We supply inspection and fire-response equipment to fire brigades and petrochemical plants. Their crews need an explosion-proof six-rotor drone that carries a camera or gas detector where flammable gas may hang.

1. Volume: 120 a year, in even monthly lots.
2. Flameproof to IEC 60079-1. Take 8 bar as the pressure of an explosion inside, proved at 1.5 times that.
3. Take-off mass 30 kg at most, including 2 kg of payload.
4. At 30 kg, 15 minutes of hover with a fifth of the charge left. Full thrust at least 1.8 times the weight, for gusts.
5. Our payloads clamp on a 38 mm dovetail with 45 degree flanks, hang up to 400 mm below it, and need 12 V at 2 A and Ethernet. A slack clamp must not slide off.
6. With rotors turning it must fit inside a 3 m circle. Height 900 mm at most, for the van.
7. It must survive a landing at 2 m/s.
8. Work in rain, from -20 to +50 C.
9. Hold position and heading on its own in the hover, with the payload on.
10. Charging with the shell closed. The battery must come out in a workshop without disturbing the electronics.
11. One push on the aircraft, or a radio command, stops all motors.
12. Our customers' fitters must be able to replace a damaged arm or motor with hand tools.
13. Factory cost aim: 18,000 euros each. The maker is a light-alloy machine shop with two fitters, and tooling made only for this product must stay under 15,000 euros.

## Design

**What the aircraft has to carry and contain**

1. **Loads.** 30 kg weighs 294 N, so each rotor lifts 49 N in hover. I design for 98 N each, twice that. The shells see 8 bar, and 12 bar at proof. A landing at 2 m/s brings 60 J. I allow 1.2 kN per leg, which needs 60 J / (0.5 x 4.8 kN) = 25 mm of give in foam and skids.

**Keeping seven explosions apart**

2. **One drum and six pods.** Arms left open as ducts would let a flame compress the gas in the next room before lighting it, and the pressure could pass 8 bar. So each arm is potted over 20 mm at both ends, and drum and pods are seven separate enclosures.

3. **Speed controllers in the pods.** In the drum, all six would heat one closed room, and each arm would carry three heavy leads instead of two. In the pods they need two supply wires, a signal lead and an earth bond, and their heat leaves through the pod's floor.

4. **Drum, lid and floor.** All are 7075 aluminium. The drum is 298 mm across with a 2.5 mm wall: hoop stress 0.8 x 146.5 / 2.5 = 47 MPa, and an estimated 210 MPa at its worst point. A casting in A356 would yield there. Lid and floor have 2 mm skins on deep ribs. The lid's flame path is 15 mm of cylinder and 13 mm of face up to its O-ring. The bolt holes cross that face, so the lid bolts sit on sealing washers.

**Lift within a 3 m circle**

5. **Propellers.** Rotors stand 900 mm from the centre and from each other. Propellers of 760 mm, with bought blades, leave 140 mm between neighbouring tip circles. Hover takes an estimated 3.5 kW. Power rises as diameter falls, so 610 mm propellers would take 4.4 kW. Three rotors turn each way, so that their torques cancel.

6. **Battery.** 44.4 V x 26 Ah x 0.8 = 924 Wh, or 15.8 minutes at 3.5 kW. A 30 Ah pack would last 18 minutes, but its extra 0.85 kg would come off the payload. With 24 Ah, or with the 610 mm propellers, it would be under 15.

7. **Direct drive.** A gearbox would add mass, wear and six purchases. The bought frameless motor is rated at 2.2 N m; hover needs an estimated 1.9. Twice the thrust needs about 3.8, and the 42 A limit gives 42 x 0.095 = 4.0. Two 6001 bearings carry the shaft; their rating of about 5 kN is some fifty times the thrust.

8. **A turning shaft through a flameproof cover.** The shaft runs through 16.7 mm of bore with 0.23 mm of diametral play. A third bearing in the neck takes the propeller's side load, so the shaft doesn't rub this path. A cap that turns with the shaft keeps rain off the neck.

9. **Blade roots.** At 3,700 rpm a 58 g blade, with its centre of mass about 160 mm out, pulls 0.058 x 0.16 x 387² = 1.4 kN. Hub and hub plate share this, with the shoulder screw in double shear.

10. **Arms.** 7075 tube would cost less, but six arms of it would weigh 0.65 kg more, which the payload needs. So the arms are carbon tube, 30 x 1.5, which the shop saws and drills itself. Glue fills the sleeves to their mouths, so that rain can't get in and let the carbon corrode the aluminium. Where it leaves the root sleeve, 98 N x 635 mm = 62 N m gives 68 MPa. Each arm ends in plain spigots with a dowel and a lock nut inside the shell, so arm and harness come off as one spare.

**Reaching the battery, and stopping the motors**

11. **Battery on top.** A separate battery case would need a second large flameproof shell and a heavy-current flameproof connector. Under the electronics, the battery would come out last. It therefore lies under the lid and, at 236 mm across its corners, passes the 252 mm opening. Its plug is pushed on from above.

12. **Current and cut-off.** Hover draws 3,500 / 44.4 = 79 A. Six controllers at 36 A draw 216 A for short peaks, through a 200 A fuse and a solid-state switch. The stop button opens that switch through its enable line, and the radio cut-off trips it.

13. **What leaves the shell.** Charging and payload use capped flameproof sockets in the floor. Zener barriers limit the compass and stop-button circuits. The compass hangs in a stalk's tip, about 200 mm below the main leads.

**Standing over the payload**

14. **Legs and skids.** The dovetail's face stands 540 mm above the ground. Legs are 7075 tube, 30 x 1, splayed 18 degrees onto foam-sleeved skids. If the skids slide freely, 1.2 kN x 143 mm = 172 N m at the socket's mouth gives 269 MPa, against a yield of about 500. Two screw heads at the rail's ends stop a slack clamp.

15. **Foam.** The sleeves are 100 mm across, with 35 mm of foam under the skid. Of the 25 mm of give, the skid's end bends an estimated 4 mm and the foam takes 21. The tee, 32 mm off the ground, stays clear. The foam then bears on about 81 x 187 mm, so 1.2 kN makes 79 kPa, which calls for a soft grade of about 35 kg/m³. With sleeves of 50 mm the tee would touch down after 7 mm, and the load could pass 1.7 kN. At 1.7 kN the leg socket would reach an estimated 170 MPa, close to the yield of cast A356, and the skid 1.7 kN x 195 mm / 639 mm³ = 520 MPa, above its yield.

**Making, at 120 aircraft a year**

- Drum: turned from a forged ring, flame paths bored last. Lid and floor: turned from plate, ribs milled.
- Pod cups and covers, 7075: turned, cups also milled. Pressure dies would break the tooling limit.
- Arm and pod sockets, 7075; rain caps, 6061: turned, sockets also drilled.
- Motor bases, 6061, and bells, 7075: turned and milled, bells also broached; each has its bore and its outer seat cut in one chucking.
- Shafts, stainless 420: turned, hardened, ground. Hubs, 7075: milled and broached.
- Hub plates, heat spreaders, decks, tray and side panels: laser-cut sheet; tray bent, panels rolled.
- Leg sockets and tees, A356: investment cast, with ribs, bosses and ears that would waste bar; then bored.
- Arms, legs, skids: sawn tube. Bushings and leg plugs: phenolic, turned.
- Payload plate, 6061: milled. Foam sleeves: moulded. Pads: cut from sheet.
- Three board types: FR4, assembled; controllers and barrier board varnished.
- Bought: motors, blades, bearings, battery, switch, flight controller, radios, antennas, sockets, seals and fasteners.

**Assembly**

1. Bond and pin each arm to its sockets, draw in the harness, pot both ends.
2. Build shaft, bearings, stator and bell on the motor base.
3. Fix the cup to its arm. Fit controller, motor, cover and neck bearing. Tighten the cover last, once the bearing has centred it.
4. Bond the panels to the drum, then fit the six arms.
5. Build and wire the decks on the floor; bolt it in from below.
6. Fit the landing gear.
7. Plug in the arms. Fit tray, battery, battery plug and lid.
8. Check each motor's direction, then fit rain caps and propellers.

For service, jacking threads lift the lid and the pod covers.

**Check against the brief**

1. 120 a year: to be tested on the first lots.
2. Flameproof at 8 bar, proof at 12: to be tested. At proof the lid's load is 1.2 x π x 140² = 74 kN, or 306 MPa in each of twelve M6 bolts. With prying I estimate 520 to 590 MPa, and 490 to 560 in the cover screws, against a yield of 600. This is the thinnest margin in the shells. The prying has to be worked out in full before release; if it leaves no margin, lid and covers need more screws or stiffer flanges.
3. 30 kg with 2 kg of payload: 27.0 kg of pieces, 0.7 of wire and paint and 2 of payload make an estimated 29.7 kg, to be confirmed by weighing. The four foam sleeves, 1.4 litres each, count for 0.2 kg of this. The stop button's boom isn't in the sum and may weigh 0.3 kg at most. With a 30 Ah pack and 7075 arms, less than 0.9 kg of payload would be left.
4. Hover: 15.8 minutes calculated, to be tested. This leaves out a cold pack at -20 C and thin air at +50 C; both times are still to be calculated, and a cold pack may need warming before take-off. Thrust: 588 / 294 = 2.0 calculated, to be tested.
5. Payload: dovetail of 38 mm and 45 degrees, Ethernet and stops met; supply met, with 3 A at 12 V for the payload's 2 A and the radio's 0.3 A; 540 mm of depth for 400, met.
6. Circle 2.56 m of 3 m, met. Height 811 mm of 900, over the lid bolts, met. The stop button's boom may add up to 220 mm to the radius.
7. Landing: to be tested. Foam and skids give 21 + 4 = 25 mm by calculation, which holds the load to 1.2 kN per leg; drop tests have to show it. The leg socket then sees 170 x 1.2 / 1.7 = 120 MPa, and the skid, between tee and foam sleeve, 1.2 kN x 195 mm / 639 mm³ = 366 MPa, both below yield. That is for a level landing. Touching down on one skid or corner loads a leg more, and foam, skid and leg socket must still be calculated for it.
8. Rain and temperature: to be tested. The motor's 2.2 N m isn't shown for a closed pod at +50 C, so the pod's heat needs a sum first.
9. Position and heading: to be tested; I estimate 2 to 3 microtesla at the compass from the main leads in hover.
10. Closed charging and battery removal: met; the lid's antenna lead is unplugged first.
11. Stop by radio: to be tested; by button: missed. The button sits under the drum's floor, inside the ring of propellers, so with the rotors turning the radio is the safe way. The button must move to a boom between two arms, its end outside the propellers' circle and inside the 3 m one. I still have to work out the boom's root on the drum, clear of payload, legs and antennas, the flameproof way in for its lead, and how it vibrates in the rotors' wash.
12. Arm and motor replacement: met; an arm needs lid, battery and tray out and its pod emptied first. Its lock nuts take 30 and 26 mm spanners, the screws hexagon keys.
13. Cost and tooling: not costed; parts, hours and moulds must be priced before release. Six equal pods, direct drive and bought motors serve the cost aim; carbon arms work against it. Only two castings and one foam sleeve need moulds.

One more risk stays open. In 7075 the arms' twisting mode would lie at an estimated 74 to 105 Hz, across the blade-pass rate of 2 x 2,400 / 60 = 80 Hz. In carbon it depends on the lay-up, which is still to be worked out. A 2 mm arm wall would add 0.26 kg, nearly all that is left for the boom. The carbon lay-up must keep the mode clear of 80 Hz, shown on a tether before the flight test.

The model that follows doesn't have the stop button's boom yet. Its release waits for the boom, the arms' lay-up and the sums still owed above.

design.py (build123d, millimetres) builds the pieces and their assembly, and ends with product, the parts list, where each made piece names the folder of its shop programs. Its other words: bodies: what moves as one, the first standing still; joins: how the copies of a body hold; joints: a tree, each at 0 in the pose drawn; cables: drawn only; order: each copy with the way it comes from, and how far; show: about six seconds of the product at work; in_place: wound, tied or threaded where it sits; carries: the load of its use; yearly: how many are made in a year; spec: the ratings, loads, sizes and flows of such a product; drives: what moves each axis; tools: tool points with their payload; balances: it walks, flies, swims or balances. Part 1 of 3:

FILE: design.py
"""Explosion-proof six-rotor inspection drone: a flameproof drum, six tube arms with closed motor pods, four legs on two skids."""
import math
from functools import cache

from build123d import *


# ---- Layout: the skids and the nose lie along y
ROTOR_R = 900
ARM_Z = 707
ARM_ANGLES = [60 - 60 * k for k in range(6)]  # rotors 1 to 6, clockwise from the nose
BLADE_ANGLE = 114
TUBE_D, TUBE_WALL, ARM_WALL = 30, 1, 1.5
SLEEVE_D = 35
TUBE_SEAT = 30.1  # takes the tubes as delivered, and the glue's gap
LEAD_IN, FINE_LEAD_IN, CAST_LEAD_IN = 0.5, 0.3, 0.7
SHEET = 1.52  # decks
PITCH = {3: 0.5, 4: 0.7, 5: 0.8, 6: 1.0}
CLEAR = {3: 3.4, 4: 4.5, 5: 5.5, 6: 6.6}
SINK = 2.24  # ISO 10642 head, times the thread
GLANDS = {1.5: (2, 1.15), 2: (2.7, 1.5)}  # width and depth of a face seal's groove, by its cord

# ---- Drum, from its lower face
FLOOR_Z, FLOOR_T, LID_T = 549, 7, 6
DRUM_Z, DRUM_H, DRUM_R = FLOOR_Z + FLOOR_T, 242, 149
BAND_R, BAND_H = 157, 18
DRUM_WALL, FOOT_RING_H = 2.5, 17
TROUGH_R, TROUGH_W, TROUGH_DEPTH, LID_TROUGH_DEPTH = 149.5, 11, 12, 4  # lighten the band and the lid's flange, outside the seal
DRAINS, DRAIN_D, DRAIN_R = 6, 3, 153  # let rain out of the troughs, under the band's overhang
TOP_BORE_R, FOOT_BORE_R = 126, 134  # flame paths
BELT_R, BELT_H, BACKING_R, BACKING_H = 130.5, 36, 143, 50  # thickened wall round the arm ports
SCALLOP_D, SCALLOP_AT, SCALLOP_ARC = 80, 105, (21, 39)  # lighten the belt between the ports
PORT_Z = ARM_Z - DRUM_Z
PORT_FACE, PORT_D, PORT_BORE, PORT_THREAD, PORT_SEAT = 147, 46, 25, 24, 131  # the seat is the lock nut's
PORT_PITCH, FINE = 1, 1.5  # of the arms' sockets and of the floor's fittings
BOLTS, LID_BOLT_R = 12, 134
FLOOR_SCREWS, FLOOR_BOLT_R, BOLT_DEPTH = 24, 140.5, 11.5
JACK_ANGLE, JACK_LAND = 15, 4  # two of the lid's bolts, moved to threads between their holes, lift it off lands in the trough; degrees
SPIGOT_H, SPIGOT_WALL, FLAME_GAP = 16, 3.5, 0.05  # the gap is radial
LID_RING, FLOOR_RING, SEAL_WASHER = (280, 2), (290, 2), (6.7, 11, 1)  # face seals outside the flame paths, bore and cord; bonded seals under the lid's bolts
PANEL_T, PANEL_H, PANEL_ARC, PANEL_CORNER, PANEL_Z, PANEL_HOLE = 0.46, 190, 147, 35, 664, 47

# ---- Lid and floor, inside
EXPLOSION_BAR = 8  # rating of drum and pods, which are proved at 1.5 times this
FLOOR_H, END_SKIN, ROOM_CORNER, BOSS_R, FITTING_WALL = FLOOR_T + SPIGOT_H, 2, 5, 5.5, 4
PAYLOAD_X, POST_X, POST_Y, FOOT_X, FOOT_YS = 25, 70, 60, 98, (37, 83)
# Ribs to each side of the axis, as deep as the spigots: place and width
LID_RIBS = {24: 4, 72: 3}
FLOOR_RIBS_X, FLOOR_RIBS_Y = {PAYLOAD_X: 3.5, POST_X: 3.5}, {0: 3, FOOT_YS[0]: 3, FOOT_YS[1]: 3}
POSTS = [(x, y) for x in (-POST_X, POST_X) for y in (-POST_Y, POST_Y)]
ANTENNA_R, ANTENNA_L, ANTENNA_THREAD = 122, 136, 10  # the thread is M10 x 1
ANTENNAS = [(ANTENNA_R, 0), (0, ANTENNA_R), (0, -ANTENNA_R)]
COMPASS_AT = (-ANTENNA_R, 0)  # the fourth stalk carries the compass in its tip, 200 under the battery's current
PATCH_D, PATCH_H, PATCH_PLAY = 42, 10, 0.4  # the satellite antenna lies flush in the middle of the lid
SIDE_LEAD_X, LEAD_Y = 26, 103  # where the battery plug's leads hang
BOW_Y, BOW_END, BOW_SLOPE = 138, 19, 7  # they bow out toward the wall, so that the plug lifts off its poles and swings clear of the pack
BUTTON_AT, OUTLET_AT, BREATHER_AT, CHARGE_AT = (-36, 94), (-36, -94), (34, -92), (SIDE_LEAD_X, LEAD_Y)
FITTINGS = [*[(at, 16, FINE) for at in (BUTTON_AT, OUTLET_AT, CHARGE_AT)], (BREATHER_AT, 12, FINE), *[(at, ANTENNA_THREAD, 1) for at in (*ANTENNAS, COMPASS_AT)]]
PAYLOAD_PLATE, PAYLOAD_CORNER = (62, 90, 4), 6
PAYLOAD_SCREWS = [(x, y) for x in (-PAYLOAD_X, PAYLOAD_X) for y in (-FOOT_YS[0], FOOT_YS[0])]
RAIL_W, RAIL_H, RAIL_LAND = 38, 5, 0.6  # 38 mm quick-release dovetail, 45 degrees
RAIL_WAIST = RAIL_W / 2 - RAIL_H + RAIL_LAND
RAIL_STOPS = [(0, -40), (0, 40)]  # their heads keep a slack clamp on the rail
FLOOR_DEPTH = 10  # blind threads in the floor

# ---- Arm sockets, from their shoulders
ROOT_END, POD_END = 265, 782
ROOT_SEAT, POD_SEAT, ROOT_WEB, POD_WEB, SOCKET_ROOM_D = 20, 14, 5, 13, 26
PORT_PLAY, PLAIN_SHORT, RELIEF_W = 0.05, 0.3, 1.5  # a spigot's plain part is the flame path, and ends just inside its wall
ROOT_NUT, POD_NUT = (30, 7), (26, 4.5)  # across flats and thickness
DOWEL_L, DOWEL_SET, DOWEL_HOLE, DOWEL_DEPTH, ROOT_DOWEL_R, POD_DOWEL_R = 8, 4.5, 3.1, 4, 17.5, 14.5  # clock the sockets, and with the cross pins set the motors upright
ROOT_FLARE, POD_FLARE = 14, 7
PIN_D, PIN_HOLE, PIN_BACK = 3, 3.02, 20  # cross pins, from the sleeves' mouths
PIN_L = (SLEEVE_D - TUBE_D) / 2 + ARM_WALL  # through one wall only, flush with the bore in which the wires lie
BUSH_D, BUSH_L, POTTING_L, BUSH_STOP_D = 14, 3, 20, 12  # the bushing spaces the cores and dams the resin; a blast presses both on the shoulder
POWER_WIRE, THIN_WIRE, PROBE_WIRE, MAIN_WIRE, CHARGE_WIRE = 3.2, 2, 1.5, 6.5, 6  # cross-linked polyolefin for 150 C, to which the resin bonds
POWER_WAY, THIN_WAY = (3.6, -1.2), (2.8, 2.9)  # wires in an arm: to each side, and up

# ---- Pod, from its underside; the arm comes from -x
POD_Z, POD_R, CUP_H, COVER_T = 681, 60, 64, 4
POD_AXIS = ARM_Z - POD_Z
POD_FACE, POD_PORT_D, POD_BORE, POD_THREAD, POD_PORT_SEAT = 56.5, 40, 21, 20, 49.5
CUP_FLOOR, CUP_WALL, SHELF_T = 3, 2.5, 4  # the shelf seats the motor base, and takes its heat to the wall
CUP_BORE_R, CUP_STEP_Z, PILOT_R, WELL_R, LEDGE_Z = 51, 48, 45, 36, 10.2
HOLLOW_D = 40  # hollows under the cup's rim and shelf
HOLLOW_AT = POD_R - CUP_WALL - HOLLOW_D / 2
FLOOR_HOLLOWS = [(-69, -36), (36, 69)]  # between the controller's ledges
LUG_ANGLES, BASE_SCREW_R, ESC_SCREW_R, ESC_DEPTH = (0, 105, -105), 48, 40.5, 5.2
COVER_SCREWS, COVER_SCREW_R, COVER_SCREW_START, COVER_DEPTH = 16, 56.5, 11.25, 7
NECK_R, NECK_TOP = 15, 82.5
CAP_R, CAP_BORE_R, CAP_SKIRT_Z, CAP_WEB = 17, 15.5, 78, 1.5  # the rain cap turns with the shaft, over the neck
COVER_SKIN, COVER_SPIGOT_H, COVER_SPIGOT_WALL, COVER_GAP = 2.5, 13.5, 2, 0.04  # a flame path of 12.9
CUP_RING_Z = CUP_H - COVER_SPIGOT_H
POD_RING = (105, 1.5)  # face seal outside the flame path
FLAME_D, FLAME_BOSS_Z, FLAME_BOSS_R = 12.2, 59, 11  # round the shaft: a flame path of 16.7, up to the neck bearing's spring
STEADY_D, STEADY_BORE, STEADY_W, STEADY_RING_D = 19, 10, 5, 12.9  # 6800 in the neck: takes the propeller's side load
STEADY_Z = NECK_TOP - STEADY_W

# ---- Motor, at the pod's heights
BASE_Z, BASE_T, BASE_R, BASE_FLAT, BASE_PILOT_H = 31, 3, 50.7, 41.5, 2.5
BASE_BOSS_R, BASE_BOTTOM, PILLAR_R, PILLAR_TOP, LIP_R = 17.5, 20.5, 22, 53, 12.5
WINDOW_R, WINDOW_W, WINDOW_ARC = 33, 13, (35, 85)  # for the motor's leads
BEARING_D, BEARING_BORE, BEARING_W, BEARING_RING_D, LOWER_BEARING_Z, UPPER_BEARING_Z = 28, 12, 8, 17.1, 25, 39  # 6001
WAVE_H, BORE_CLIP_T, BORE_CLIP_D = 1.5, 1.2, 29.4  # DIN 472
SHAFT_CLIP_T, SHAFT_CLIP_D = 1, 11.5  # DIN 471
STATOR_R, STACK_Z, STACK_H, TEETH, COIL_OVER, POLES = 40, 38, 18, 24, 3, 28
AIR_GAP, MAGNET_T, YOKE_T = 0.5, 2, 1.5
YOKE_R = STATOR_R + AIR_GAP + MAGNET_T
BELL_TOP, BELL_RIM_Z, BELL_SEAT_Z, BELL_WEB, BELL_HUB_TOP, BELL_HUB_R, BELL_DISH_R = 63, 57, 61, 2.5, 57.5, 10.5, 14
BELL_VENTS, BELL_VENT_D, BELL_VENT_R = 6, 18, 29
SEAT_D, COLLAR_D, JOURNAL_D, STUB_D, STUB_THREAD_L = 12.01, 16, 11.97, 9.99, 10
KEY_W, KEY_L, KEY_DEPTH, KEYWAY_DEPTH, BELL_KEY_Z, HUB_KEY_Z = 3, 8, 1.8, 1.4, 52.5, 91.5  # DIN 6885 A
BOARD_T, ESC_R = 1.6, 44
PAD_SIZE, PAD_AT, PAD_T, SPREADER_T = (26, 20), (18, 21), 1, 6.35  # under the transistors

# ---- Propeller
HUB_Z, HUB_T, HUB_W, HUB_BOSS_D, HUB_BORE, HUB_PLATE_T = 85, 5, 22, 20, 10, 3.04
CAP_NOSE_D = 12.4  # clamps the neck bearing's inner ring
BLADE_BOLT_X, BLADE_ROOT_T, WASHER_D, WASHER_T = 27, 7, 20, 1.5
PIVOT_D, PIVOT_L, PIVOT_THREAD_L, THRUST_D, THRUST_T = 6, 16, 9.5, 18, 0.5  # shoulder screws as ISO 7379, and the blades' thrust washers
HUB_GAP = BLADE_ROOT_T + 2 * THRUST_T
HUB_TOP = HUB_Z + HUB_T + HUB_GAP
SHAFT_TOP = HUB_TOP - 0.5
# radius, chord, thickness, pitch angle, leading edge ahead of the blade's axis
BLADE = [(40, 20, 5.5, 0, 10), (50, 24, 5, 8, 11), (60, 35, 5, 15, 12), (70, 49, 5, 20, 13), (80, 56, 5, 22, 14), (150, 51, 4.2, 20, 15), (220, 43, 3.4, 17, 15), (290, 34, 2.7, 14, 13),
         (360, 22, 1.9, 12, 7), (370, 18, 1.6, 12, 5), (380, 8, 1.2, 12, 0)]
BLADE_STRETCHES = [(40, 80), (80, 360), (360, 380)]  # shank, span and tip

# ---- Landing gear; in a leg's own frame z runs up the leg and x points outward
SKID_X, SKID_L, LEG_Y, SPLAY = 268, 750, 60, 18
FOAM_D, FOAM_L, FOAM_END, FOAM_EDGE = 100, 195, 8, 4  # 35 of foam under the skid, so that the tees stay off the ground in a landing at 2 m/s
SKID_Z = FOAM_D / 2
LEG_REACH = (FLOOR_Z - SKID_Z) / math.cos(math.radians(SPLAY))
LEG_ROOT_X = SKID_X - (FLOOR_Z - SKID_Z) * math.tan(math.radians(SPLAY))
LEG_START, LEG_L = 18, 497
LEG_SEAT = LEG_REACH - LEG_START - LEG_L
SOCKET_L, SOCKET_FOOT_T, CROSS_BOLT_AT, CROSS_BOLT_GRIP, CROSS_BOSS_D, CROSS_HOLE = 62, 7, 40, 39.5, 12, 5.1
SOCKET_ROOT_D = 39  # the sleeve swells toward its foot, for a landing at 2 m/s
FOOT_SCREWS = [(x - LEG_ROOT_X, y - LEG_Y) for x in (POST_X, FOOT_X) for y in FOOT_YS]
PLUG_D, PLUG_L = 27.8, 14  # keeps the cross bolt from crushing leg and socket
FOOT_EDGE, GUSSET_T, GUSSET_L, CAST_FILLET, TEE_FILLET = 6.5, 5, 29, 1.5, 1
TEE_D, TEE_L, TEE_H, SLIT = 36, 44, 50, 1.5
EAR_REACH, EAR_SCREW_X, EAR_W, LEG_EAR_Z, LEG_EAR_H, SKID_EAR_Y = 28, 22.5, 14, 38, 16, 14

# ---- Inside the drum
SPACER_H, POST_LENGTHS, POST_AF, STUD_L = 2, (35, 30), 8, 10
DECK_Z = FLOOR_Z + FLOOR_H + SPACER_H
POWER_DECK_Z = DECK_Z + SHEET + POST_LENGTHS[0]
TRAY_Z = POWER_DECK_Z + SHEET + POST_LENGTHS[1]
DECK_SIZE, DECK_CORNER, CLINCH_D = (208, 136), 12, 4.2
POWER_DECK_SIZE, POWER_DECK_CORNER, WAY_D = (160, 236), 58, 24
BATTERY_SIZE, BATTERY_PAD_T, STRAP_X, STRAP_W, STRAP_T = (200, 140, 118), 5, 52, 25, 1.5
HANDLE_SPAN, HANDLE_REACH, HANDLE_W, HANDLE_T = 100, 28, 14, 2.5  # lies flat on the pack, between the straps
HANDLE_ENDS, RIVET_D, RIVET_HEAD = [(0, -HANDLE_SPAN / 2), (0, HANDLE_SPAN / 2)], 4, (10, 1.5)
TRAY_T, TRAY_BEND, TRAY_PLAY, TRAY_WALL, TRAY_FLARE, FLARE_ANGLE = 1.9, 2, 0.5, 33, 14, 35  # the flares catch a pack that comes 8 off
TRAY_SIZE = tuple(size + 2 * (TRAY_PLAY - TRAY_BEND) for size in BATTERY_SIZE[:2])
END_TAB_Y, END_TAB_W, SIDE_TAB_W = 35, 42, 70  # an arm's wires rise between the end tabs
BATTERY_Z = TRAY_Z + TRAY_T + BATTERY_PAD_T
TRAY_WINDOWS, TRAY_WINDOW, KEY_HOLE_D = [(-50, 0), (50, 0)], (64, 68), 10  # the key holes reach the main terminals
DOCK_Y, DOCK_SCREW_X, DOCK_H, DOCK_EAR_T, MAIN_X = 84, 22, 16, 4, 7  # the battery plug, pushed on from above once the pack is seated
DOCK_BOSS, DOCK_Z = (60, 26, 32), 94  # the pack's socket, and the height of its mouth on the pack
PDB_R, PDB_T, PDB_LIFT, PDB_SCREW_R, PDB_SCREW_ANGLE, TERMINAL_Y = 60, 2.4, 6, 54, -24, 26
PDB_Z = POWER_DECK_Z + PDB_LIFT
MAIN_Z = PDB_Z + PDB_T + 13  # level of the main leads
SWITCH_AT, SWITCH_SIZE, SWITCH_SCREWS = (0, -100), (52, 32, 26), [(-18, 0), (18, 0)]
FUSE_SCREWS, FUSE_BLADE, FUSE_BODY, FUSE_DEPTH = [(-15, 0), (15, 0)], (41, 12, 0.8), (16, 12, 8), 9  # MIDI fuse, on top of the main switch
MONITOR_WAY, LEAD_HOLE_D, GROMMET_BORE, GROMMET_HOLE = (-SIDE_LEAD_X, LEAD_Y), 10, 10, 14  # a signal plug passes the grommets
BARRIER_AT, BARRIER_SIZE, BARRIER_LIFT = (-72, 0), (62, 104), 8
BARRIER_SCREWS = [(x, y) for x in (-26, 26) for y in (-47, 47)]
BARRIER_Z = DECK_Z + BARRIER_LIFT
PILOT_SIZE, DAMPER_H, DAMPERS = (44, 84, 14), 8, [(x, y) for x in (-16, 16) for y in (-35, 35)]  # flight controller
MODULE_X, MODULE_L, MODULE_SCREW_X = 72, 52, 20
MODULES = {"Data radio": (-36, 36, 20), "Satellite receiver": (0, 26, 16), "Control receiver": (32, 26, 16)}  # y, width, height
PORT_LEVEL = BARRIER_Z + BOARD_T + 2.15  # level of the signal leads
# Connectors: width, height, socket length, plug length
CONNECTORS = {"Power": (15.6, 8.4, 17, 9), "Phase": (21, 8.4, 17, 9), "Signal": (8.5, 4.3, 5, 3), "Supply": (11, 4.3, 5, 3), "Link": (16, 4.3, 5, 3),
              "Feed": (8, 5.5, 9, 3)}  # XT60, MR60, JST GH 4, 6 and 10, JST PH 2
PHASE_PITCH, HEAVY_PIN_BACK, HEAVY_PIN_HOLE = 6.5, 14, 2.7
HEAVY_PINS = {"Power": (-3.6, 3.6), "Phase": (-PHASE_PITCH, 0, PHASE_PITCH)}  # across the mouths of XT60 and MR60
TERMINAL_PINS, TERMINAL_PIN_HOLE = [(2.54 * i, 2.54 * j) for i in range(-2, 3) for j in range(-2, 3)], 1.5
BATTERY_VOLTS, PEAK_AMPS, PHASE_AMPS = 44.4, 36, 42  # each speed controller holds its phase current to the last, and then draws the peak
ESC_LUG_ANGLE, PDB_LUG_ANGLE = 145, 20  # earth lugs
# Their mouths on each board: x, y, and the way they face
ESC_PORTS = {"power": ("Power", -12, 0, 180), "phase": ("Phase", 18, -7, -90), "signal": ("Signal", -29, 21, -90), "probe": ("Signal", 1, -14, -90)}
PDB_ARM_PORTS = {"power": ("Power", PDB_R, 0, 0), "signal": ("Signal", 55, 16, 0)}
PDB_PORTS = {"link": ("Link", 17, 0, 180), "aux": ("Feed", -17, 0, 0)}
BARRIER_PORTS = {"link": ("Link", 30, -14, 0), "aux": ("Feed", -30, -10, 180), "payload": ("Supply", 14, -51, -90), "switch": ("Signal", -14, -51, -90),
                 "button": ("Signal", 14, 51, 90), "compass": ("Signal", -14, 51, 90)}  # the last two are intrinsically safe

UP, DOWN = (Align.CENTER, Align.CENTER, Align.MIN), (Align.CENTER, Align.CENTER, Align.MAX)
FLIP = Rot(180, 0, 0)


def polar(r, angle):
    return r * math.cos(math.radians(angle)), r * math.sin(math.radians(angle))


def ring(r, count, start=0):
    return [polar(r, start + 360 / count * k) for k in range(count)]


def section(points, plane=Plane.XZ):
    """A closed outline; a third number rounds that corner."""
    with BuildSketch(plane) as sketch:
        Polygon(*[p[:2] for p in points], align=None)
        for u, v, *radius in points:
            if radius:
                fillet(sketch.vertices().sort_by_distance((u, v, 0))[0], radius[0])
    return sketch.sketch


def arc_slots(r, width, arcs, z=0):
    with BuildSketch(Plane.XY.offset(z)) as sketch:
        for start, end in arcs:
            SlotArc(Edge.make_circle(r, start_angle=start, end_angle=end), width)
    return sketch.sketch


def gland_radii(o_ring):
    bore, cord = o_ring
    return [(bore + cord + side * GLANDS[cord][0]) / 2 for side in (-1, 1)]


def gland(o_ring, face):
    """A face seal's groove, sunk into a plane."""
    inner, outer = gland_radii(o_ring)
    with BuildSketch(face) as sketch:
        Circle(outer)
        Circle(inner, mode=Mode.SUBTRACT)
    extrude(sketch.sketch, -GLANDS[o_ring[1]][1], mode=Mode.SUBTRACT)


def drilled(d, depth):
    Cylinder(d / 2, depth, align=DOWN, mode=Mode.SUBTRACT)


def led_in(d, depth, size=LEAD_IN):
    drilled(d, depth)
    Cone(d / 2, d / 2 + size, size, align=DOWN, mode=Mode.SUBTRACT)


def arm_port(face_d, bore, wall, dowel_r):
    """Spot face, flame-path bore and dowel hole; the dowel lies toward +y."""
    Cylinder(face_d / 2, 6, align=UP, mode=Mode.SUBTRACT)
    led_in(bore, wall + 1)
    with Locations((0, dowel_r)):
        drilled(DOWEL_HOLE, DOWEL_DEPTH)


def core_depth(d, depth):
    return depth + 1.6 * PITCH[d]


def tapped(d, depth):
    drilled(d, depth)
    drilled(d - PITCH[d], core_depth(d, depth))


def countersunk(d, depth):
    drilled(CLEAR[d], depth)
    Cone(CLEAR[d] / 2, SINK * d / 2, (SINK * d - CLEAR[d]) / 2, align=DOWN, mode=Mode.SUBTRACT)


def on_top(points, z):
    return Locations(*[Pos(x, y, z) for x, y in points])


def underneath(points, z=0):
    return Locations(*[Pos(x, y, z) * FLIP for x, y in points])


# ======== Drum
INNER_R = DRUM_R - DRUM_WALL
BELT_Z, BACKING_Z = [(PORT_Z - height / 2, PORT_Z + height / 2) for height in (BELT_H, BACKING_H)]
TOP_RING_Z = DRUM_H - BAND_H + 1
DRUM_OUTSIDE = [(DRUM_R - LEAD_IN, 0), (DRUM_R, LEAD_IN), (DRUM_R, DRUM_H - BAND_H, 2), (BAND_R, DRUM_H - BAND_H, 1), (BAND_R, DRUM_H - LEAD_IN), (BAND_R - LEAD_IN, DRUM_H)]
TOP_BORE = [(TOP_BORE_R + LEAD_IN, DRUM_H), (TOP_BORE_R, DRUM_H - LEAD_IN), (TOP_BORE_R, TOP_RING_Z), (INNER_R, TOP_RING_Z)]
BELT = [(INNER_R, BACKING_Z[1]), (BACKING_R, BACKING_Z[1]), (BACKING_R, BELT_Z[1]), (BELT_R, BELT_Z[1]), (BELT_R, BELT_Z[0]), (BACKING_R, BELT_Z[0]), (BACKING_R, BACKING_Z[0]), (INNER_R, BACKING_Z[0])]
FOOT_BORE = [(INNER_R, FOOT_RING_H), (FOOT_BORE_R, FOOT_RING_H), (FOOT_BORE_R, LEAD_IN), (FOOT_BORE_R + LEAD_IN, 0)]
LID_BOLTS, JACK_HOLES, FLOOR_BOLTS = ring(LID_BOLT_R, BOLTS), ring(TROUGH_R, 2, JACK_ANGLE), ring(FLOOR_BOLT_R, FLOOR_SCREWS)
TROUGH_ARCS = [(start + JACK_LAND, start + 180 - JACK_LAND) for start in (JACK_ANGLE, JACK_ANGLE + 180)]
DRAIN_HOLES = ring(DRAIN_R, DRAINS, JACK_ANGLE + 180 / DRAINS)


@cache
def make_drum():
    with BuildPart() as drum:
        revolve(section(DRUM_OUTSIDE + TOP_BORE + BELT + FOOT_BORE), Axis.Z)
        extrude(arc_slots(SCALLOP_AT, SCALLOP_D, [(a + SCALLOP_ARC[0], a + SCALLOP_ARC[1]) for a in ARM_ANGLES], BACKING_Z[0]), BACKING_H, dir=(0, 0, 1), mode=Mode.SUBTRACT)
        with Locations(*[Rot(0, 0, a) * Pos(PORT_SEAT, 0, PORT_Z) for a in ARM_ANGLES]):
            Box(10, PORT_D, BELT_H, align=(Align.MAX, Align.CENTER, Align.CENTER), mode=Mode.SUBTRACT)
        with Locations(*[Rot(0, 0, a) * Pos(PORT_FACE, 0, PORT_Z) * Rot(0, 90, 0) for a in ARM_ANGLES]):
            arm_port(PORT_D, PORT_BORE, PORT_FACE - PORT_SEAT, ROOT_DOWEL_R)
        extrude(arc_slots(TROUGH_R, TROUGH_W, TROUGH_ARCS, DRUM_H), TROUGH_DEPTH, dir=(0, 0, -1), mode=Mode.SUBTRACT)
        with on_top(DRAIN_HOLES, DRUM_H):
            drilled(DRAIN_D, BAND_H)
        gland(LID_RING, Plane.XY.offset(DRUM_H))
        gland(FLOOR_RING, Plane(FLIP))
        with on_top(LID_BOLTS, DRUM_H):
            tapped(6, BOLT_DEPTH)
        with underneath(FLOOR_BOLTS):
            tapped(6, BOLT_DEPTH)
    return drum.part


def spigot(bore_r, z, way, gap=FLAME_GAP, length=SPIGOT_H, lead_in=LEAD_IN):
    """A plain flame path from its root at z to its tip."""
    r = bore_r - gap
    return [(r, z), (r, z + way * (length - lead_in)), (r - lead_in, z + way * length)]


def rooms(radius, ribs_x, ribs_y, bosses=()):
    """The rooms between crossed ribs (place: width) and round bosses (place, radius)."""
    with BuildSketch() as cells:
        Circle(radius)
        for ribs, turn in ((ribs_x, 0), (ribs_y, 90)):
            for at, width in ribs.items():
                with Locations(polar(at, turn), polar(-at, turn)):
                    Rectangle(width, 2 * DRUM_R, rotation=turn, mode=Mode.SUBTRACT)
        for at, r in bosses:
            with Locations(at):
                Circle(r, mode=Mode.SUBTRACT)
    roomy = [cell for cell in cells.faces() if cell.area > 16 * ROOM_CORNER**2]
    return [Face(cell.outer_wire().offset_2d(-ROOM_CORNER).offset_2d(ROOM_CORNER)) for cell in roomy]


LID_TOP = [(0, LID_T), (BAND_R, LID_T, 1.5), (BAND_R, LEAD_IN), (BAND_R - LEAD_IN, 0)]
LID_SPIGOT = spigot(TOP_BORE_R, 0, -1)


@cache
def lid_rooms():
    """The middle one stays solid, round the satellite antenna."""
    return [room for room in rooms(TOP_BORE_R - SPIGOT_WALL, LID_RIBS, LID_RIBS) if not room.is_inside((0, 0, 0))]


@cache
def make_lid():
    with BuildPart() as lid:
        revolve(section([*LID_TOP, *LID_SPIGOT, (0, -SPIGOT_H)]), Axis.Z)
        extrude([room.moved(Pos(0, 0, LID_T - END_SKIN)) for room in lid_rooms()], LID_T + SPIGOT_H, dir=(0, 0, -1), mode=Mode.SUBTRACT)
        with on_top(LID_BOLTS, LID_T):
            drilled(CLEAR[6], LID_T)
        extrude(arc_slots(TROUGH_R, TROUGH_W, TROUGH_ARCS), LID_TROUGH_DEPTH, dir=(0, 0, 1), mode=Mode.SUBTRACT)
        with on_top(JACK_HOLES, LID_T):
            drilled(6, LID_T)
        with on_top([(0, 0)], LID_T):
            drilled(PATCH_D, PATCH_H)
            drilled(ANTENNA_THREAD, LID_T + SPIGOT_H)
    return lid.part


FLOOR_OUTSIDE = [(0, 0), (DRUM_R, 0, 1.5), (DRUM_R, FLOOR_T - LEAD_IN), (DRUM_R - LEAD_IN, FLOOR_T)]
FLOOR_SPIGOT = spigot(FOOT_BORE_R, FLOOR_T, 1)
LEG_SCREWS = [(side * (LEG_ROOT_X + x), side * (leg + y)) for side in (1, -1) for leg in (-LEG_Y, LEG_Y) for x, y in FOOT_SCREWS]


@cache
def floor_rooms():
    bosses = [(at, BOSS_R) for at in LEG_SCREWS + POSTS + PAYLOAD_SCREWS] + [(at, thread / 2 + FITTING_WALL) for at, thread, _ in FITTINGS]
    return rooms(FOOT_BORE_R - SPIGOT_WALL, FLOOR_RIBS_X, FLOOR_RIBS_Y, bosses)


@cache
def make_floor():
    with BuildPart() as floor:
        revolve(section([*FLOOR_OUTSIDE, *FLOOR_SPIGOT, (0, FLOOR_H)]), Axis.Z)
        extrude([room.moved(Pos(0, 0, END_SKIN)) for room in floor_rooms()], FLOOR_H, dir=(0, 0, 1), mode=Mode.SUBTRACT)
        with underneath(FLOOR_BOLTS):
            countersunk(6, FLOOR_T)
        with underneath(LEG_SCREWS):
            tapped(5, FLOOR_DEPTH)
        with underneath(PAYLOAD_SCREWS):
            tapped(4, FLOOR_DEPTH)
        with on_top(POSTS, FLOOR_H):
            tapped(5, FLOOR_DEPTH)
        for at, thread, _ in FITTINGS:
            with underneath([at]):
                drilled(thread, FLOOR_H)
    return floor.part


@cache
def make_side_panel():
    mid_r = DRUM_R + PANEL_T / 2
    half = PANEL_CORNER / 2
    end = mid_r * math.sin(half / mid_r)
    with BuildPart() as panel:
        with BuildSketch(Plane.XZ.rotated((0, 0, -PANEL_ARC / 2 - 1))):
            with Locations((mid_r, 0)):
                Rectangle(PANEL_T, PANEL_H)
        revolve(axis=Axis.Z, revolution_arc=PANEL_ARC + 2)
        for side in (1, -1):
            with BuildSketch(Plane.YZ.rotated((0, 0, side * (PANEL_ARC / 2 - math.degrees(half / mid_r))))):
                with Locations((side * end, 0)):
                    Rectangle(4 * end, PANEL_H + 10)
                with Locations((side * (end - 2 * PANEL_CORNER), 0)):
                    RectangleRounded(4 * PANEL_CORNER, PANEL_H + 0.1, PANEL_CORNER, mode=Mode.SUBTRACT)
            extrude(amount=BAND_R, mode=Mode.SUBTRACT)
        with Locations(*[Rot(0, 0, a) * Pos(BAND_R, 0, ARM_Z - PANEL_Z) * Rot(0, 90, 0) for a in ARM_ANGLES[:3]]):
            drilled(PANEL_HOLE, 20)
    return panel.part


@cache
def make_payload_plate():
    width, length, thick = PAYLOAD_PLATE
    with BuildPart() as plate:
        with BuildSketch():
            RectangleRounded(width, length, PAYLOAD_CORNER)
        extrude(amount=thick)
        flank = [(RAIL_WAIST, thick), (RAIL_W / 2, thick + RAIL_H - RAIL_LAND), (RAIL_W / 2, thick + RAIL_H)]
        extrude(section(flank + [(-x, z) for x, z in flank[::-1]]), length / 2, both=True)
        with on_top(PAYLOAD_SCREWS, thick):
            countersunk(4, thick)
        with on_top(RAIL_STOPS, thick + RAIL_H):
            drilled(3, thick + RAIL_H)
    return plate.part


# ======== Arms
ROOT_L, POD_SLEEVE_L = ROOT_END - PORT_FACE, ROTOR_R - POD_FACE - POD_END
ARM_START = PORT_FACE + ROOT_SEAT
ARM_L = ROTOR_R - POD_FACE - POD_SEAT - ARM_START
PIN_RADII = (ROOT_END - PIN_BACK, POD_END + PIN_BACK)


ROOT_SPIGOT_L, POD_SPIGOT_L = PORT_FACE - PORT_SEAT + ROOT_NUT[1], POD_FACE - POD_PORT_SEAT + POD_NUT[1]


def socket_outline(length, seat, web, port_d, flare, port_bore, thread, wall, spigot_l):
    """The sleeve from its mouth to the shoulder, the plain and the threaded spigot, and the bore back to the mouth."""
    r, rim, core = SLEEVE_D / 2, port_d / 2 - 0.2, thread / 2 - 0.8 * PORT_PITCH
    land, plain_r, plain_end, stop = 2.5, (port_bore - PORT_PLAY) / 2, PLAIN_SHORT - wall, POTTING_L + BUSH_L - spigot_l
    sleeve = [(r - LEAD_IN, length), (r, length - LEAD_IN), (r, land + flare, 3 * flare), (rim, land), (rim, 0)]
    plain = [(plain_r, 0), (plain_r, plain_end)]
    threaded = [(core, plain_end), (core, plain_end - RELIEF_W), (thread / 2, plain_end - RELIEF_W), (thread / 2, LEAD_IN - spigot_l), (thread / 2 - LEAD_IN, -spigot_l)]
    bush = [(BUSH_D / 2 + LEAD_IN, -spigot_l), (BUSH_D / 2, LEAD_IN - spigot_l), (BUSH_D / 2, stop), (BUSH_STOP_D / 2, stop)]
    bore = [(BUSH_STOP_D / 2, web), (SOCKET_ROOM_D / 2, web), (SOCKET_ROOM_D / 2, seat), (TUBE_SEAT / 2, seat), (TUBE_SEAT / 2, length - LEAD_IN), (TUBE_SEAT / 2 + LEAD_IN, length)]
    return sleeve, plain, threaded, bush, bore


ARM_SOCKET = socket_outline(ROOT_L, ROOT_SEAT, ROOT_WEB, PORT_D, ROOT_FLARE, PORT_BORE, PORT_THREAD, PORT_FACE - PORT_SEAT, ROOT_SPIGOT_L)
POD_SOCKET = socket_outline(POD_SLEEVE_L, POD_SEAT, POD_WEB, POD_PORT_D, POD_FLARE, POD_BORE, POD_THREAD, POD_FACE - POD_PORT_SEAT, POD_SPIGOT_L)


def pin_holes(heights):
    with Locations(*[Pos(0, 0, z) * Rot(90, 0, 0) for z in heights]):
        drilled(PIN_HOLE, SLEEVE_D)


def tube_socket(outline, length, dowel_r):
    with BuildPart() as socket:
        revolve(section(sum(outline, [])), Axis.Z)
        pin_holes([length - PIN_BACK])
        with underneath([(0, dowel_r)]):
            drilled(PIN_HOLE, DOWEL_SET)
    return socket.part


@cache
def make_arm_socket():
    return tube_socket(ARM_SOCKET, ROOT_L, ROOT_DOWEL_R)


@cache
def make_pod_socket():
    return tube_socket(POD_SOCKET, POD_SLEEVE_L, POD_DOWEL_R)


def tube(length, holes=(), hole_d=0, wall=TUBE_WALL):
    with BuildPart() as piece:
        with BuildSketch():
            Circle(TUBE_D / 2)
            Circle(TUBE_D / 2 - wall, mode=Mode.SUBTRACT)
        extrude(amount=length)
        for z in holes:
            with Locations((0, 0, z)):
                Cylinder(hole_d / 2, TUBE_D + 2, rotation=(0, 90, 0), mode=Mode.SUBTRACT)
    return piece.part


ARM_HOLES = [r - ARM_START for r in PIN_RADII]


@cache
def make_arm():
    with BuildPart() as arm:
        add(tube(ARM_L, wall=ARM_WALL))
        pin_holes(ARM_HOLES)
    return arm.part


BUSH_R = BUSH_D / 2 - 0.05
BUSH_OUTLINE = [(0, BUSH_L), (BUSH_R - 0.4, BUSH_L), (BUSH_R, BUSH_L - 0.4), (BUSH_R, 0), (0, 0)]
BUSH_HOLES = [(-up, side * aside, wire + 0.2) for (aside, up), wire in ((POWER_WAY, POWER_WIRE), (THIN_WAY, THIN_WIRE)) for side in (1, -1)]


@cache
def make_cable_bushing():
    with BuildPart() as bushing:
        revolve(section(BUSH_OUTLINE), Axis.Z)
        for x, y, d in BUSH_HOLES:
            with on_top([(x, y)], BUSH_L):
                drilled(d, BUSH_L)
    return bushing.part


# ======== Pods
CUP_OUTSIDE = [(0, 0), (POD_R, 0, 1.5), (POD_R, CUP_H - 0.3), (POD_R - 0.3, CUP_H)]
CUP_INSIDE = [(CUP_BORE_R + FINE_LEAD_IN, CUP_H), (CUP_BORE_R, CUP_H - FINE_LEAD_IN), (CUP_BORE_R, CUP_STEP_Z), (PILOT_R, CUP_STEP_Z), (PILOT_R, LEDGE_Z), (WELL_R, LEDGE_Z), (WELL_R, CUP_FLOOR), (0, CUP_FLOOR)]
COVER_HOLES = ring(COVER_SCREW_R, COVER_SCREWS, COVER_SCREW_START)
COVER_JACK_HOLES = ring(COVER_SCREW_R, 2)  # two of the cover's screws, moved here, lift it off the plain rim
BASE_HOLES, ESC_HOLES = [polar(BASE_SCREW_R, a) for a in LUG_ANGLES], [polar(ESC_SCREW_R, a) for a in LUG_ANGLES]
SHELF_Z, CHORD_X = BASE_Z - SHELF_T, HOLLOW_D / 2 - POD_PORT_SEAT
CHORD_ANGLE = math.degrees(math.acos(CHORD_X / HOLLOW_AT))  # where the round hollow meets the lock nut's flat seat


@cache
def round_hollow():
    with BuildSketch() as sketch:
        Circle(POD_R - CUP_WALL)
        with Locations((-POD_PORT_SEAT, 0)):
            Rectangle(POD_R, 2 * POD_R, align=(Align.MAX, Align.CENTER), mode=Mode.SUBTRACT)
        fillet([corner for corner in sketch.vertices() if corner.X < 0], HOLLOW_D / 2)
    return sketch.sketch


def spokes(angles):
    with Locations(*[Rot(0, 0, angle) * Pos(HOLLOW_AT / 2, 0) for angle in angles]):
        Rectangle(HOLLOW_AT, HOLLOW_D)


@cache
def port_hollow():
    with BuildSketch() as sketch:
        with Locations((CHORD_X, 0)):
            SlotCenterToCenter(2 * polar(HOLLOW_AT, CHORD_ANGLE)[1], HOLLOW_D, rotation=90)
        spokes((CHORD_ANGLE, -CHORD_ANGLE))
    return sketch.sketch


@cache
def floor_hollows():
    with BuildSketch() as sketch:
        add(arc_slots(HOLLOW_AT, HOLLOW_D, FLOOR_HOLLOWS))
        spokes([end for arc in FLOOR_HOLLOWS for end in arc])
    return sketch.sketch


@cache
def make_pod_cup():
    with BuildPart() as cup:
        revolve(section(CUP_OUTSIDE + CUP_INSIDE), Axis.Z)
        for hollow, low, high in ((round_hollow(), BASE_Z, CUP_RING_Z), (round_hollow(), LEDGE_Z, SHELF_Z), (port_hollow(), CUP_FLOOR, BASE_Z), (floor_hollows(), CUP_FLOOR, LEDGE_Z)):
            extrude(hollow.moved(Pos(0, 0, low)), high - low, dir=(0, 0, 1), mode=Mode.SUBTRACT)
        with Locations(Pos(-POD_FACE, 0, POD_AXIS) * Rot(0, -90, 0)):
            arm_port(POD_PORT_D, POD_BORE, POD_FACE - POD_PORT_SEAT, POD_DOWEL_R)
        gland(POD_RING, Plane.XY.offset(CUP_H))
        with on_top(COVER_HOLES, CUP_H):
            tapped(3, COVER_DEPTH)
        with on_top(BASE_HOLES, BASE_Z):
            drilled(3, SHELF_T)
        with on_top(ESC_HOLES, LEDGE_Z):
            tapped(3, ESC_DEPTH)
    return cup.part


COVER_NECK_H, COVER_BOSS_Z, COVER_ROOM_R = NECK_TOP - CUP_H, FLAME_BOSS_Z - CUP_H, CUP_BORE_R - COVER_SPIGOT_WALL
STEADY_SEAT_R, SPRING_SEAT_Z = STEADY_D / 2 + 0.01, STEADY_Z - WAVE_H - CUP_H
COVER_SEAT = [(FLAME_D / 2, SPRING_SEAT_Z), (STEADY_SEAT_R, SPRING_SEAT_Z), (STEADY_SEAT_R, COVER_NECK_H - LEAD_IN), (STEADY_SEAT_R + LEAD_IN, COVER_NECK_H)]
COVER_TOP = [(NECK_R, COVER_NECK_H, 1.5), (NECK_R, COVER_T, 3), (POD_R, COVER_T, 0.5), (POD_R, 0.3), (POD_R - 0.3, 0)]
COVER_SPIGOT = spigot(CUP_BORE_R, 0, -1, COVER_GAP, COVER_SPIGOT_H, FINE_LEAD_IN)
COVER_INSIDE = [(COVER_ROOM_R, -COVER_SPIGOT_H), (COVER_ROOM_R, COVER_T - COVER_SKIN), (FLAME_BOSS_R, COVER_T - COVER_SKIN), (FLAME_BOSS_R, COVER_BOSS_Z),
                (FLAME_D / 2 + FINE_LEAD_IN, COVER_BOSS_Z), (FLAME_D / 2, COVER_BOSS_Z + FINE_LEAD_IN)]


@cache
def make_pod_cover():
    with BuildPart() as cover:
        revolve(section(COVER_SEAT + COVER_TOP + COVER_SPIGOT + COVER_INSIDE), Axis.Z)
        with on_top(COVER_HOLES, COVER_T):
            drilled(CLEAR[3], COVER_T)
        with on_top(COVER_JACK_HOLES, COVER_T):
            drilled(3, COVER_T)
    return cover.part


CAP_ROOF_Z = HUB_Z - CAP_WEB
CAP_OUTSIDE = [(HUB_BORE / 2, HUB_Z), (CAP_R, HUB_Z, 1), (CAP_R, CAP_SKIRT_Z)]
CAP_INSIDE = [(CAP_BORE_R, CAP_SKIRT_Z), (CAP_BORE_R, CAP_ROOF_Z), (CAP_NOSE_D / 2, CAP_ROOF_Z), (CAP_NOSE_D / 2, NECK_TOP), (HUB_BORE / 2, NECK_TOP)]


@cache
def make_rain_cap():
    with BuildPart() as cap:
        revolve(section(CAP_OUTSIDE + CAP_INSIDE), Axis.Z)
    return cap.part


LIP_Z = UPPER_BEARING_Z + BEARING_W
BORE_CLIP_Z = LOWER_BEARING_Z - WAVE_H - BORE_CLIP_T
BASE_PILOT_R, PILLAR_SEAT_R = PILOT_R - 0.02, PILLAR_R - 0.02
BASE_UPPER = [(LIP_R, PILLAR_TOP), (PILLAR_SEAT_R - LEAD_IN, PILLAR_TOP), (PILLAR_SEAT_R, PILLAR_TOP - LEAD_IN), (PILLAR_SEAT_R, STACK_Z), (PILLAR_R + 2, STACK_Z),
              (PILLAR_R + 2, BASE_Z + BASE_T, 1.5), (BASE_R, BASE_Z + BASE_T)]
BASE_LOWER = [(BASE_R, BASE_Z), (BASE_PILOT_R, BASE_Z), (BASE_PILOT_R, BASE_Z - BASE_PILOT_H + LEAD_IN), (BASE_PILOT_R - LEAD_IN, BASE_Z - BASE_PILOT_H), (BASE_FLAT, BASE_Z - BASE_PILOT_H),
              (BASE_FLAT, BASE_Z), (BASE_BOSS_R, BASE_Z), (BASE_BOSS_R, BASE_BOTTOM)]
HOUSING_R = BEARING_D / 2 + 0.01  # H7: the upper bearing is bonded in, the lower one slides on its spring
BASE_BORE = [(HOUSING_R + LEAD_IN, BASE_BOTTOM), (HOUSING_R, BASE_BOTTOM + LEAD_IN), (HOUSING_R, BORE_CLIP_Z), (BORE_CLIP_D / 2, BORE_CLIP_Z), (BORE_CLIP_D / 2, BORE_CLIP_Z + 1.3),
             (HOUSING_R, BORE_CLIP_Z + 1.3), (HOUSING_R, LIP_Z), (LIP_R, LIP_Z)]


@cache
def make_motor_base():
    with BuildPart() as base:
        revolve(section(BASE_UPPER + BASE_LOWER + BASE_BORE), Axis.Z)
        with Locations((1 - BASE_FLAT, 0, BASE_Z)):  # the flat clears the lock nut, and lets the wires in
            Box(20, 2 * BASE_R, 20, align=(Align.MAX, Align.CENTER, Align.CENTER), mode=Mode.SUBTRACT)
        extrude(arc_slots(WINDOW_R, WINDOW_W, [WINDOW_ARC], BASE_Z), BASE_T, dir=(0, 0, 1), mode=Mode.SUBTRACT)
        with on_top(BASE_HOLES, BASE_Z + BASE_T):
            drilled(CLEAR[3], BASE_T)
    return base.part


BELL_SEAT_R, BELL_R = YOKE_R - 0.03, YOKE_R + YOKE_T
BELL_UPPER = [(BEARING_BORE / 2, BELL_HUB_TOP), (BELL_DISH_R, BELL_HUB_TOP), (BELL_DISH_R, BELL_TOP), (BELL_R, BELL_TOP, 1), (BELL_R, BELL_SEAT_Z)]
BELL_RIM = [(BELL_SEAT_R, BELL_SEAT_Z), (BELL_SEAT_R, BELL_RIM_Z + 0.3), (BELL_SEAT_R - 0.3, BELL_RIM_Z), (STATOR_R, BELL_RIM_Z), (STATOR_R, BELL_TOP - BELL_WEB)]
BELL_HUB = [(BELL_DISH_R + BELL_WEB, BELL_TOP - BELL_WEB), (BELL_DISH_R + BELL_WEB, BELL_HUB_TOP - 3), (BELL_HUB_R, BELL_HUB_TOP - 3), (BELL_HUB_R, LIP_Z + 0.7), (8.5, LIP_Z + 0.7), (8.5, LIP_Z)]
BELL_MOUTH = [(BEARING_BORE / 2 + 0.3, LIP_Z), (BEARING_BORE / 2, LIP_Z + 0.3)]


def keyway(bore, z, height):
    with Locations((0, 0, z)):
        Box(bore / 2 + KEYWAY_DEPTH, KEY_W, height, align=(Align.MIN, Align.CENTER, Align.MIN), mode=Mode.SUBTRACT)


@cache
def make_bell():
    with BuildPart() as bell:
        revolve(section(BELL_UPPER + BELL_RIM + BELL_HUB + BELL_MOUTH), Axis.Z)
        with on_top(ring(BELL_VENT_R, BELL_VENTS), BELL_TOP):
            drilled(BELL_VENT_D, BELL_WEB)
        keyway(BEARING_BORE, LIP_Z, BELL_HUB_TOP - LIP_Z)
    return bell.part


SHAFT_STUB = [(0, SHAFT_TOP), (STUB_D / 2 - 0.4, SHAFT_TOP), (STUB_D / 2, SHAFT_TOP - 0.4), (STUB_D / 2, STEADY_Z), (JOURNAL_D / 2, STEADY_Z)]
SHAFT_GROOVE = [(JOURNAL_D / 2, BELL_HUB_TOP + 1.1), (SHAFT_CLIP_D / 2, BELL_HUB_TOP + 1.1), (SHAFT_CLIP_D / 2, BELL_HUB_TOP), (JOURNAL_D / 2, BELL_HUB_TOP)]
COLLAR_Z = LOWER_BEARING_Z + BEARING_W
SHAFT_SEATS = [(JOURNAL_D / 2, LIP_Z), (SEAT_D / 2, LIP_Z - 0.3), (SEAT_D / 2, UPPER_BEARING_Z), (COLLAR_D / 2, UPPER_BEARING_Z), (COLLAR_D / 2, COLLAR_Z), (SEAT_D / 2, COLLAR_Z),
               (SEAT_D / 2, LOWER_BEARING_Z), (SEAT_D / 2 - LEAD_IN, LOWER_BEARING_Z - LEAD_IN), (0, LOWER_BEARING_Z - LEAD_IN)]
KEY_SEATS = [(BEARING_BORE / 2 - KEY_DEPTH, BELL_KEY_Z), (HUB_BORE / 2 - KEY_DEPTH, HUB_KEY_Z)]


@cache
def make_shaft():
    with BuildPart() as shaft:
        revolve(section(SHAFT_STUB + SHAFT_GROOVE + SHAFT_SEATS), Axis.Z)
        for x, z in KEY_SEATS:
            with BuildSketch(Plane.YZ.offset(x)):
                with Locations((0, z)):
                    SlotOverall(KEY_L, KEY_W, rotation=90)
            extrude(amount=KEY_W, mode=Mode.SUBTRACT)
        with on_top([(0, 0)], SHAFT_TOP):
            tapped(4, STUB_THREAD_L)
    return shaft.part


BLADE_BOLTS = [(-BLADE_BOLT_X, 0), (BLADE_BOLT_X, 0)]


@cache
def make_hub():
    with BuildPart() as hub:
        with BuildSketch():
            SlotCenterToCenter(2 * BLADE_BOLT_X, HUB_W)
        extrude(amount=HUB_T)
        Cylinder(HUB_BOSS_D / 2, HUB_T + HUB_GAP, align=UP)
        with underneath([(0, 0)]):
            led_in(HUB_BORE, HUB_T + HUB_GAP, FINE_LEAD_IN)
        with underneath(BLADE_BOLTS):
            drilled(PIVOT_D, HUB_T)
        keyway(HUB_BORE, 0, HUB_T + HUB_GAP)
    return hub.part


@cache
def hub_plate_outline():
    with BuildSketch() as sketch:
        SlotCenterToCenter(2 * BLADE_BOLT_X, HUB_W)
        Circle(CLEAR[4] / 2, mode=Mode.SUBTRACT)
    return sketch.sketch


def flat(outline, thickness):
    with BuildPart() as piece:
        extrude(outline, thickness, dir=(0, 0, 1))
    return piece.part


@cache
def make_hub_plate():
    with BuildPart() as plate:
        extrude(hub_plate_outline(), HUB_PLATE_T)
        with on_top(BLADE_BOLTS, HUB_PLATE_T):
            drilled(PIVOT_D, HUB_PLATE_T)
    return plate.part


def port(ports, name, z):
    _, x, y, facing = ports[name]
    return Pos(x, y, z) * Rot(0, 0, facing)


def heavy_pins(ports, name, z):
    return [port(ports, name, z) * Pos(-HEAVY_PIN_BACK, aside) for aside in HEAVY_PINS[ports[name][0]]]


@cache
def make_speed_controller():
    with BuildPart() as board:
        Cylinder(ESC_R, BOARD_T, align=UP)
        with underneath(ESC_HOLES):
            drilled(3.2, BOARD_T)
        with Locations(*heavy_pins(ESC_PORTS, "power", BOARD_T), *heavy_pins(ESC_PORTS, "phase", BOARD_T)):
            drilled(HEAVY_PIN_HOLE, BOARD_T)
    return board.part


@cache
def thermal_pad_outline():
    with BuildSketch() as sketch:
        RectangleRounded(*PAD_SIZE, 3)
    return sketch.sketch


@cache
def make_thermal_pad():
    return flat(thermal_pad_outline(), PAD_T)


@cache
def make_heat_spreader():
    return flat(thermal_pad_outline(), SPREADER_T)


# ======== Landing gear
FOOT_PLANE = Plane(Rot(0, SPLAY, 0))  # the floor's underside, in a leg socket's frame

def inside_corners(part):
    corners = []
    for edge in part.edges():
        normals = [face.normal_at(edge @ 0.5) for face in part.faces() if edge in face.edges()]
        if len(normals) == 2 and normals[0].dot(normals[1]) < 0.99 and part.is_inside(edge @ 0.5 + (normals[0] - normals[1]).normalized() * 0.05):
            corners.append(edge)
    return corners


@cache
def leg_socket_casting(stock=0):
    with BuildPart() as casting:
        revolve(section([(0, -SOCKET_L), (SLEEVE_D / 2, -SOCKET_L), (SLEEVE_D / 2, -CROSS_BOLT_AT + CROSS_BOSS_D / 2 + 2), (SOCKET_ROOT_D / 2, 0), (SOCKET_ROOT_D / 2, 10), (0, 10)]), Axis.Z)
        split(bisect_by=FOOT_PLANE, keep=Keep.BOTTOM)
        (back, near), (front, _) = FOOT_SCREWS[0], FOOT_SCREWS[2]
        half, nose = FOOT_EDGE - near, SOCKET_ROOT_D / 2 + 5
        outline = [(back - FOOT_EDGE, -half, FOOT_EDGE), (front + 5, -half, FOOT_EDGE), (nose, -13, 14), (nose, 13, 14), (front + 5, half, FOOT_EDGE), (back - FOOT_EDGE, half, FOOT_EDGE)]
        extrude(section(outline, FOOT_PLANE.offset(stock)), SOCKET_FOOT_T + stock, dir=-FOOT_PLANE.z_dir)
        toe = FOOT_PLANE.from_local_coords((back - 2, 0, 1 - SOCKET_FOOT_T))
        extrude(section([(toe.X, toe.Z), (-SLEEVE_D / 2 + 1, -GUSSET_L), (-SLEEVE_D / 2 + 1, 3)]), GUSSET_T / 2, both=True)
        with Locations((0, 0, -CROSS_BOLT_AT)):
            Cylinder(CROSS_BOSS_D / 2, CROSS_BOLT_GRIP, rotation=(0, 90, 0))
        fillet(inside_corners(casting.part), CAST_FILLET)
    return casting.part


@cache
def make_leg_socket():
    with BuildPart() as socket:
        add(leg_socket_casting())
        with underneath([(0, 0)], -SOCKET_L):
            led_in(TUBE_SEAT, SOCKET_L - LEG_SEAT, CAST_LEAD_IN)
        with Locations((0, 0, -CROSS_BOLT_AT)):
            Cylinder(CROSS_HOLE / 2, CROSS_BOLT_GRIP, rotation=(0, 90, 0), mode=Mode.SUBTRACT)
        with Locations(FOOT_PLANE.location), on_top(FOOT_SCREWS, 0):
            drilled(CLEAR[5], SOCKET_FOOT_T)
    return socket.part


LEG_HOLE = LEG_REACH - CROSS_BOLT_AT - LEG_START


@cache
def make_leg():
    return tube(LEG_L, [LEG_HOLE], CROSS_HOLE)


PLUG_OUTLINE = [(0, PLUG_L), (PLUG_D / 2 - LEAD_IN, PLUG_L), (PLUG_D / 2, PLUG_L - LEAD_IN), (PLUG_D / 2, 0), (0, 0)]


@cache
def make_leg_plug():
    with BuildPart() as plug:
        revolve(section(PLUG_OUTLINE), Axis.Z)
        with Locations((0, 0, PLUG_L / 2)):
            Cylinder(CROSS_HOLE / 2, TUBE_D, rotation=(0, 90, 0), mode=Mode.SUBTRACT)
    return plug.part


@cache
def make_skid():
    return tube(SKID_L - 2 * FOAM_END)


SKID_EAR_SCREWS = [(-EAR_SCREW_X, -SKID_EAR_Y), (-EAR_SCREW_X, SKID_EAR_Y)]
EAR_HEAD = 5.5  # the screws' heads bear this far from the slit
SLIT_END_D, SLIT_END_X = 63, -42  # the leg's slit runs out in an arc
EAR_TAIL = EAR_W - EAR_HEAD


@cache
def tee_casting():
    with BuildPart() as casting:
        Cylinder(TEE_D / 2, TEE_L, rotation=(90, 0, 0))
        Cylinder(SLEEVE_D / 2, TEE_H, align=UP)
        with BuildSketch(Plane.XY.offset(-EAR_HEAD)):
            with Locations((-EAR_REACH / 2, 0)):
                RectangleRounded(EAR_REACH, TEE_L - 4, 5)
        extrude(amount=EAR_W)
        with BuildSketch(Plane.XZ.offset(-EAR_TAIL)):
            with Locations((-EAR_REACH / 2, LEG_EAR_Z)):
                RectangleRounded(EAR_REACH, LEG_EAR_H, 5)
        extrude(amount=EAR_W)
        fillet(inside_corners(casting.part), TEE_FILLET)
    return casting.part


@cache
def make_tee():
    with BuildPart() as tee:
        add(tee_casting())
        with Locations(*[side * Pos(0, -TEE_L / 2) * Rot(90, 0, 0) for side in (Rot(0, 0, 0), Rot(0, 0, 180))]):
            led_in(TUBE_SEAT, TEE_L / 2, CAST_LEAD_IN)
        with on_top([(0, 0)], TEE_H):
            led_in(TUBE_SEAT, TEE_H - LEG_START, CAST_LEAD_IN)
        Box(2 * EAR_REACH, TEE_L, SLIT, align=(Align.MAX, Align.CENTER, Align.CENTER), mode=Mode.SUBTRACT)
        with BuildSketch(Plane.XZ):
            with Locations((SLIT_END_X, LEG_EAR_Z + TEE_H / 2)):
                SlotCenterToCenter(TEE_H, SLIT_END_D, rotation=90)
        extrude(amount=SLIT / 2, both=True, mode=Mode.SUBTRACT)
        with Locations(*[Pos(x, y, -EAR_HEAD) * FLIP for x, y in SKID_EAR_SCREWS], Pos(-EAR_SCREW_X, -EAR_HEAD, LEG_EAR_Z) * Rot(90, 0, 0)):
            drilled(CLEAR[4], EAR_HEAD)
            drilled(4, EAR_W)
    return tee.part


SLEEVE_BORE = [(TUBE_D / 2 + 1, 0), (TUBE_D / 2 + 0.05, 2), (TUBE_D / 2 + 0.05, FOAM_L - FOAM_END), (0, FOAM_L - FOAM_END)]


@cache
def make_skid_sleeve():
    r = FOAM_D / 2
    with BuildPart() as sleeve:
        revolve(section([(0, FOAM_L), (r, FOAM_L, FOAM_EDGE), (r, 0, FOAM_EDGE), *SLEEVE_BORE]), Axis.Z)
    return sleeve.part


# ======== Decks, tray and boards
def shifted(points, at):
    return [(x + at[0], y + at[1]) for x, y in points]


def holes(points, d):
    with Locations(*points):
        Circle(d / 2, mode=Mode.SUBTRACT)


MODULE_SCREWS = [(MODULE_X + side * MODULE_SCREW_X, y) for y, _, _ in MODULES.values() for side in (-1, 1)]
PDB_SCREWS = [polar(PDB_SCREW_R, a + PDB_SCREW_ANGLE) for a in ARM_ANGLES]
TERMINAL_AT = [(0, -TERMINAL_Y), (0, TERMINAL_Y)]  # plus, minus
POWER_SCREWS = shifted(SWITCH_SCREWS, SWITCH_AT)
DOCK_SCREWS = [(-DOCK_SCREW_X, DOCK_Y), (DOCK_SCREW_X, DOCK_Y)]


@cache
def avionics_deck_outline():
    with BuildSketch() as sketch:
        RectangleRounded(*DECK_SIZE, DECK_CORNER)
        holes(POSTS, CLEAR[5])
        holes(DAMPERS + MODULE_SCREWS, CLEAR[3])
        holes(shifted(BARRIER_SCREWS, BARRIER_AT), CLINCH_D)
        RectangleRounded(60, 52, 8, mode=Mode.SUBTRACT)
        with Locations(BARRIER_AT):
            RectangleRounded(44, 76, 8, mode=Mode.SUBTRACT)
    return sketch.sketch


@cache
def make_avionics_deck():
    return flat(avionics_deck_outline(), SHEET)


@cache
def power_deck_outline():
    with BuildSketch() as sketch:
        RectangleRounded(*POWER_DECK_SIZE, POWER_DECK_CORNER)
        holes(POSTS, CLEAR[5])
        holes(POWER_SCREWS, CLEAR[3])
        holes(PDB_SCREWS, CLINCH_D)
        holes([SWITCH_AT], LEAD_HOLE_D)
        holes([MONITOR_WAY, CHARGE_AT], GROMMET_HOLE)
        Circle(PDB_SCREW_R - 10, mode=Mode.SUBTRACT)
    return sketch.sketch


@cache
def make_power_deck():
    return flat(power_deck_outline(), SHEET)
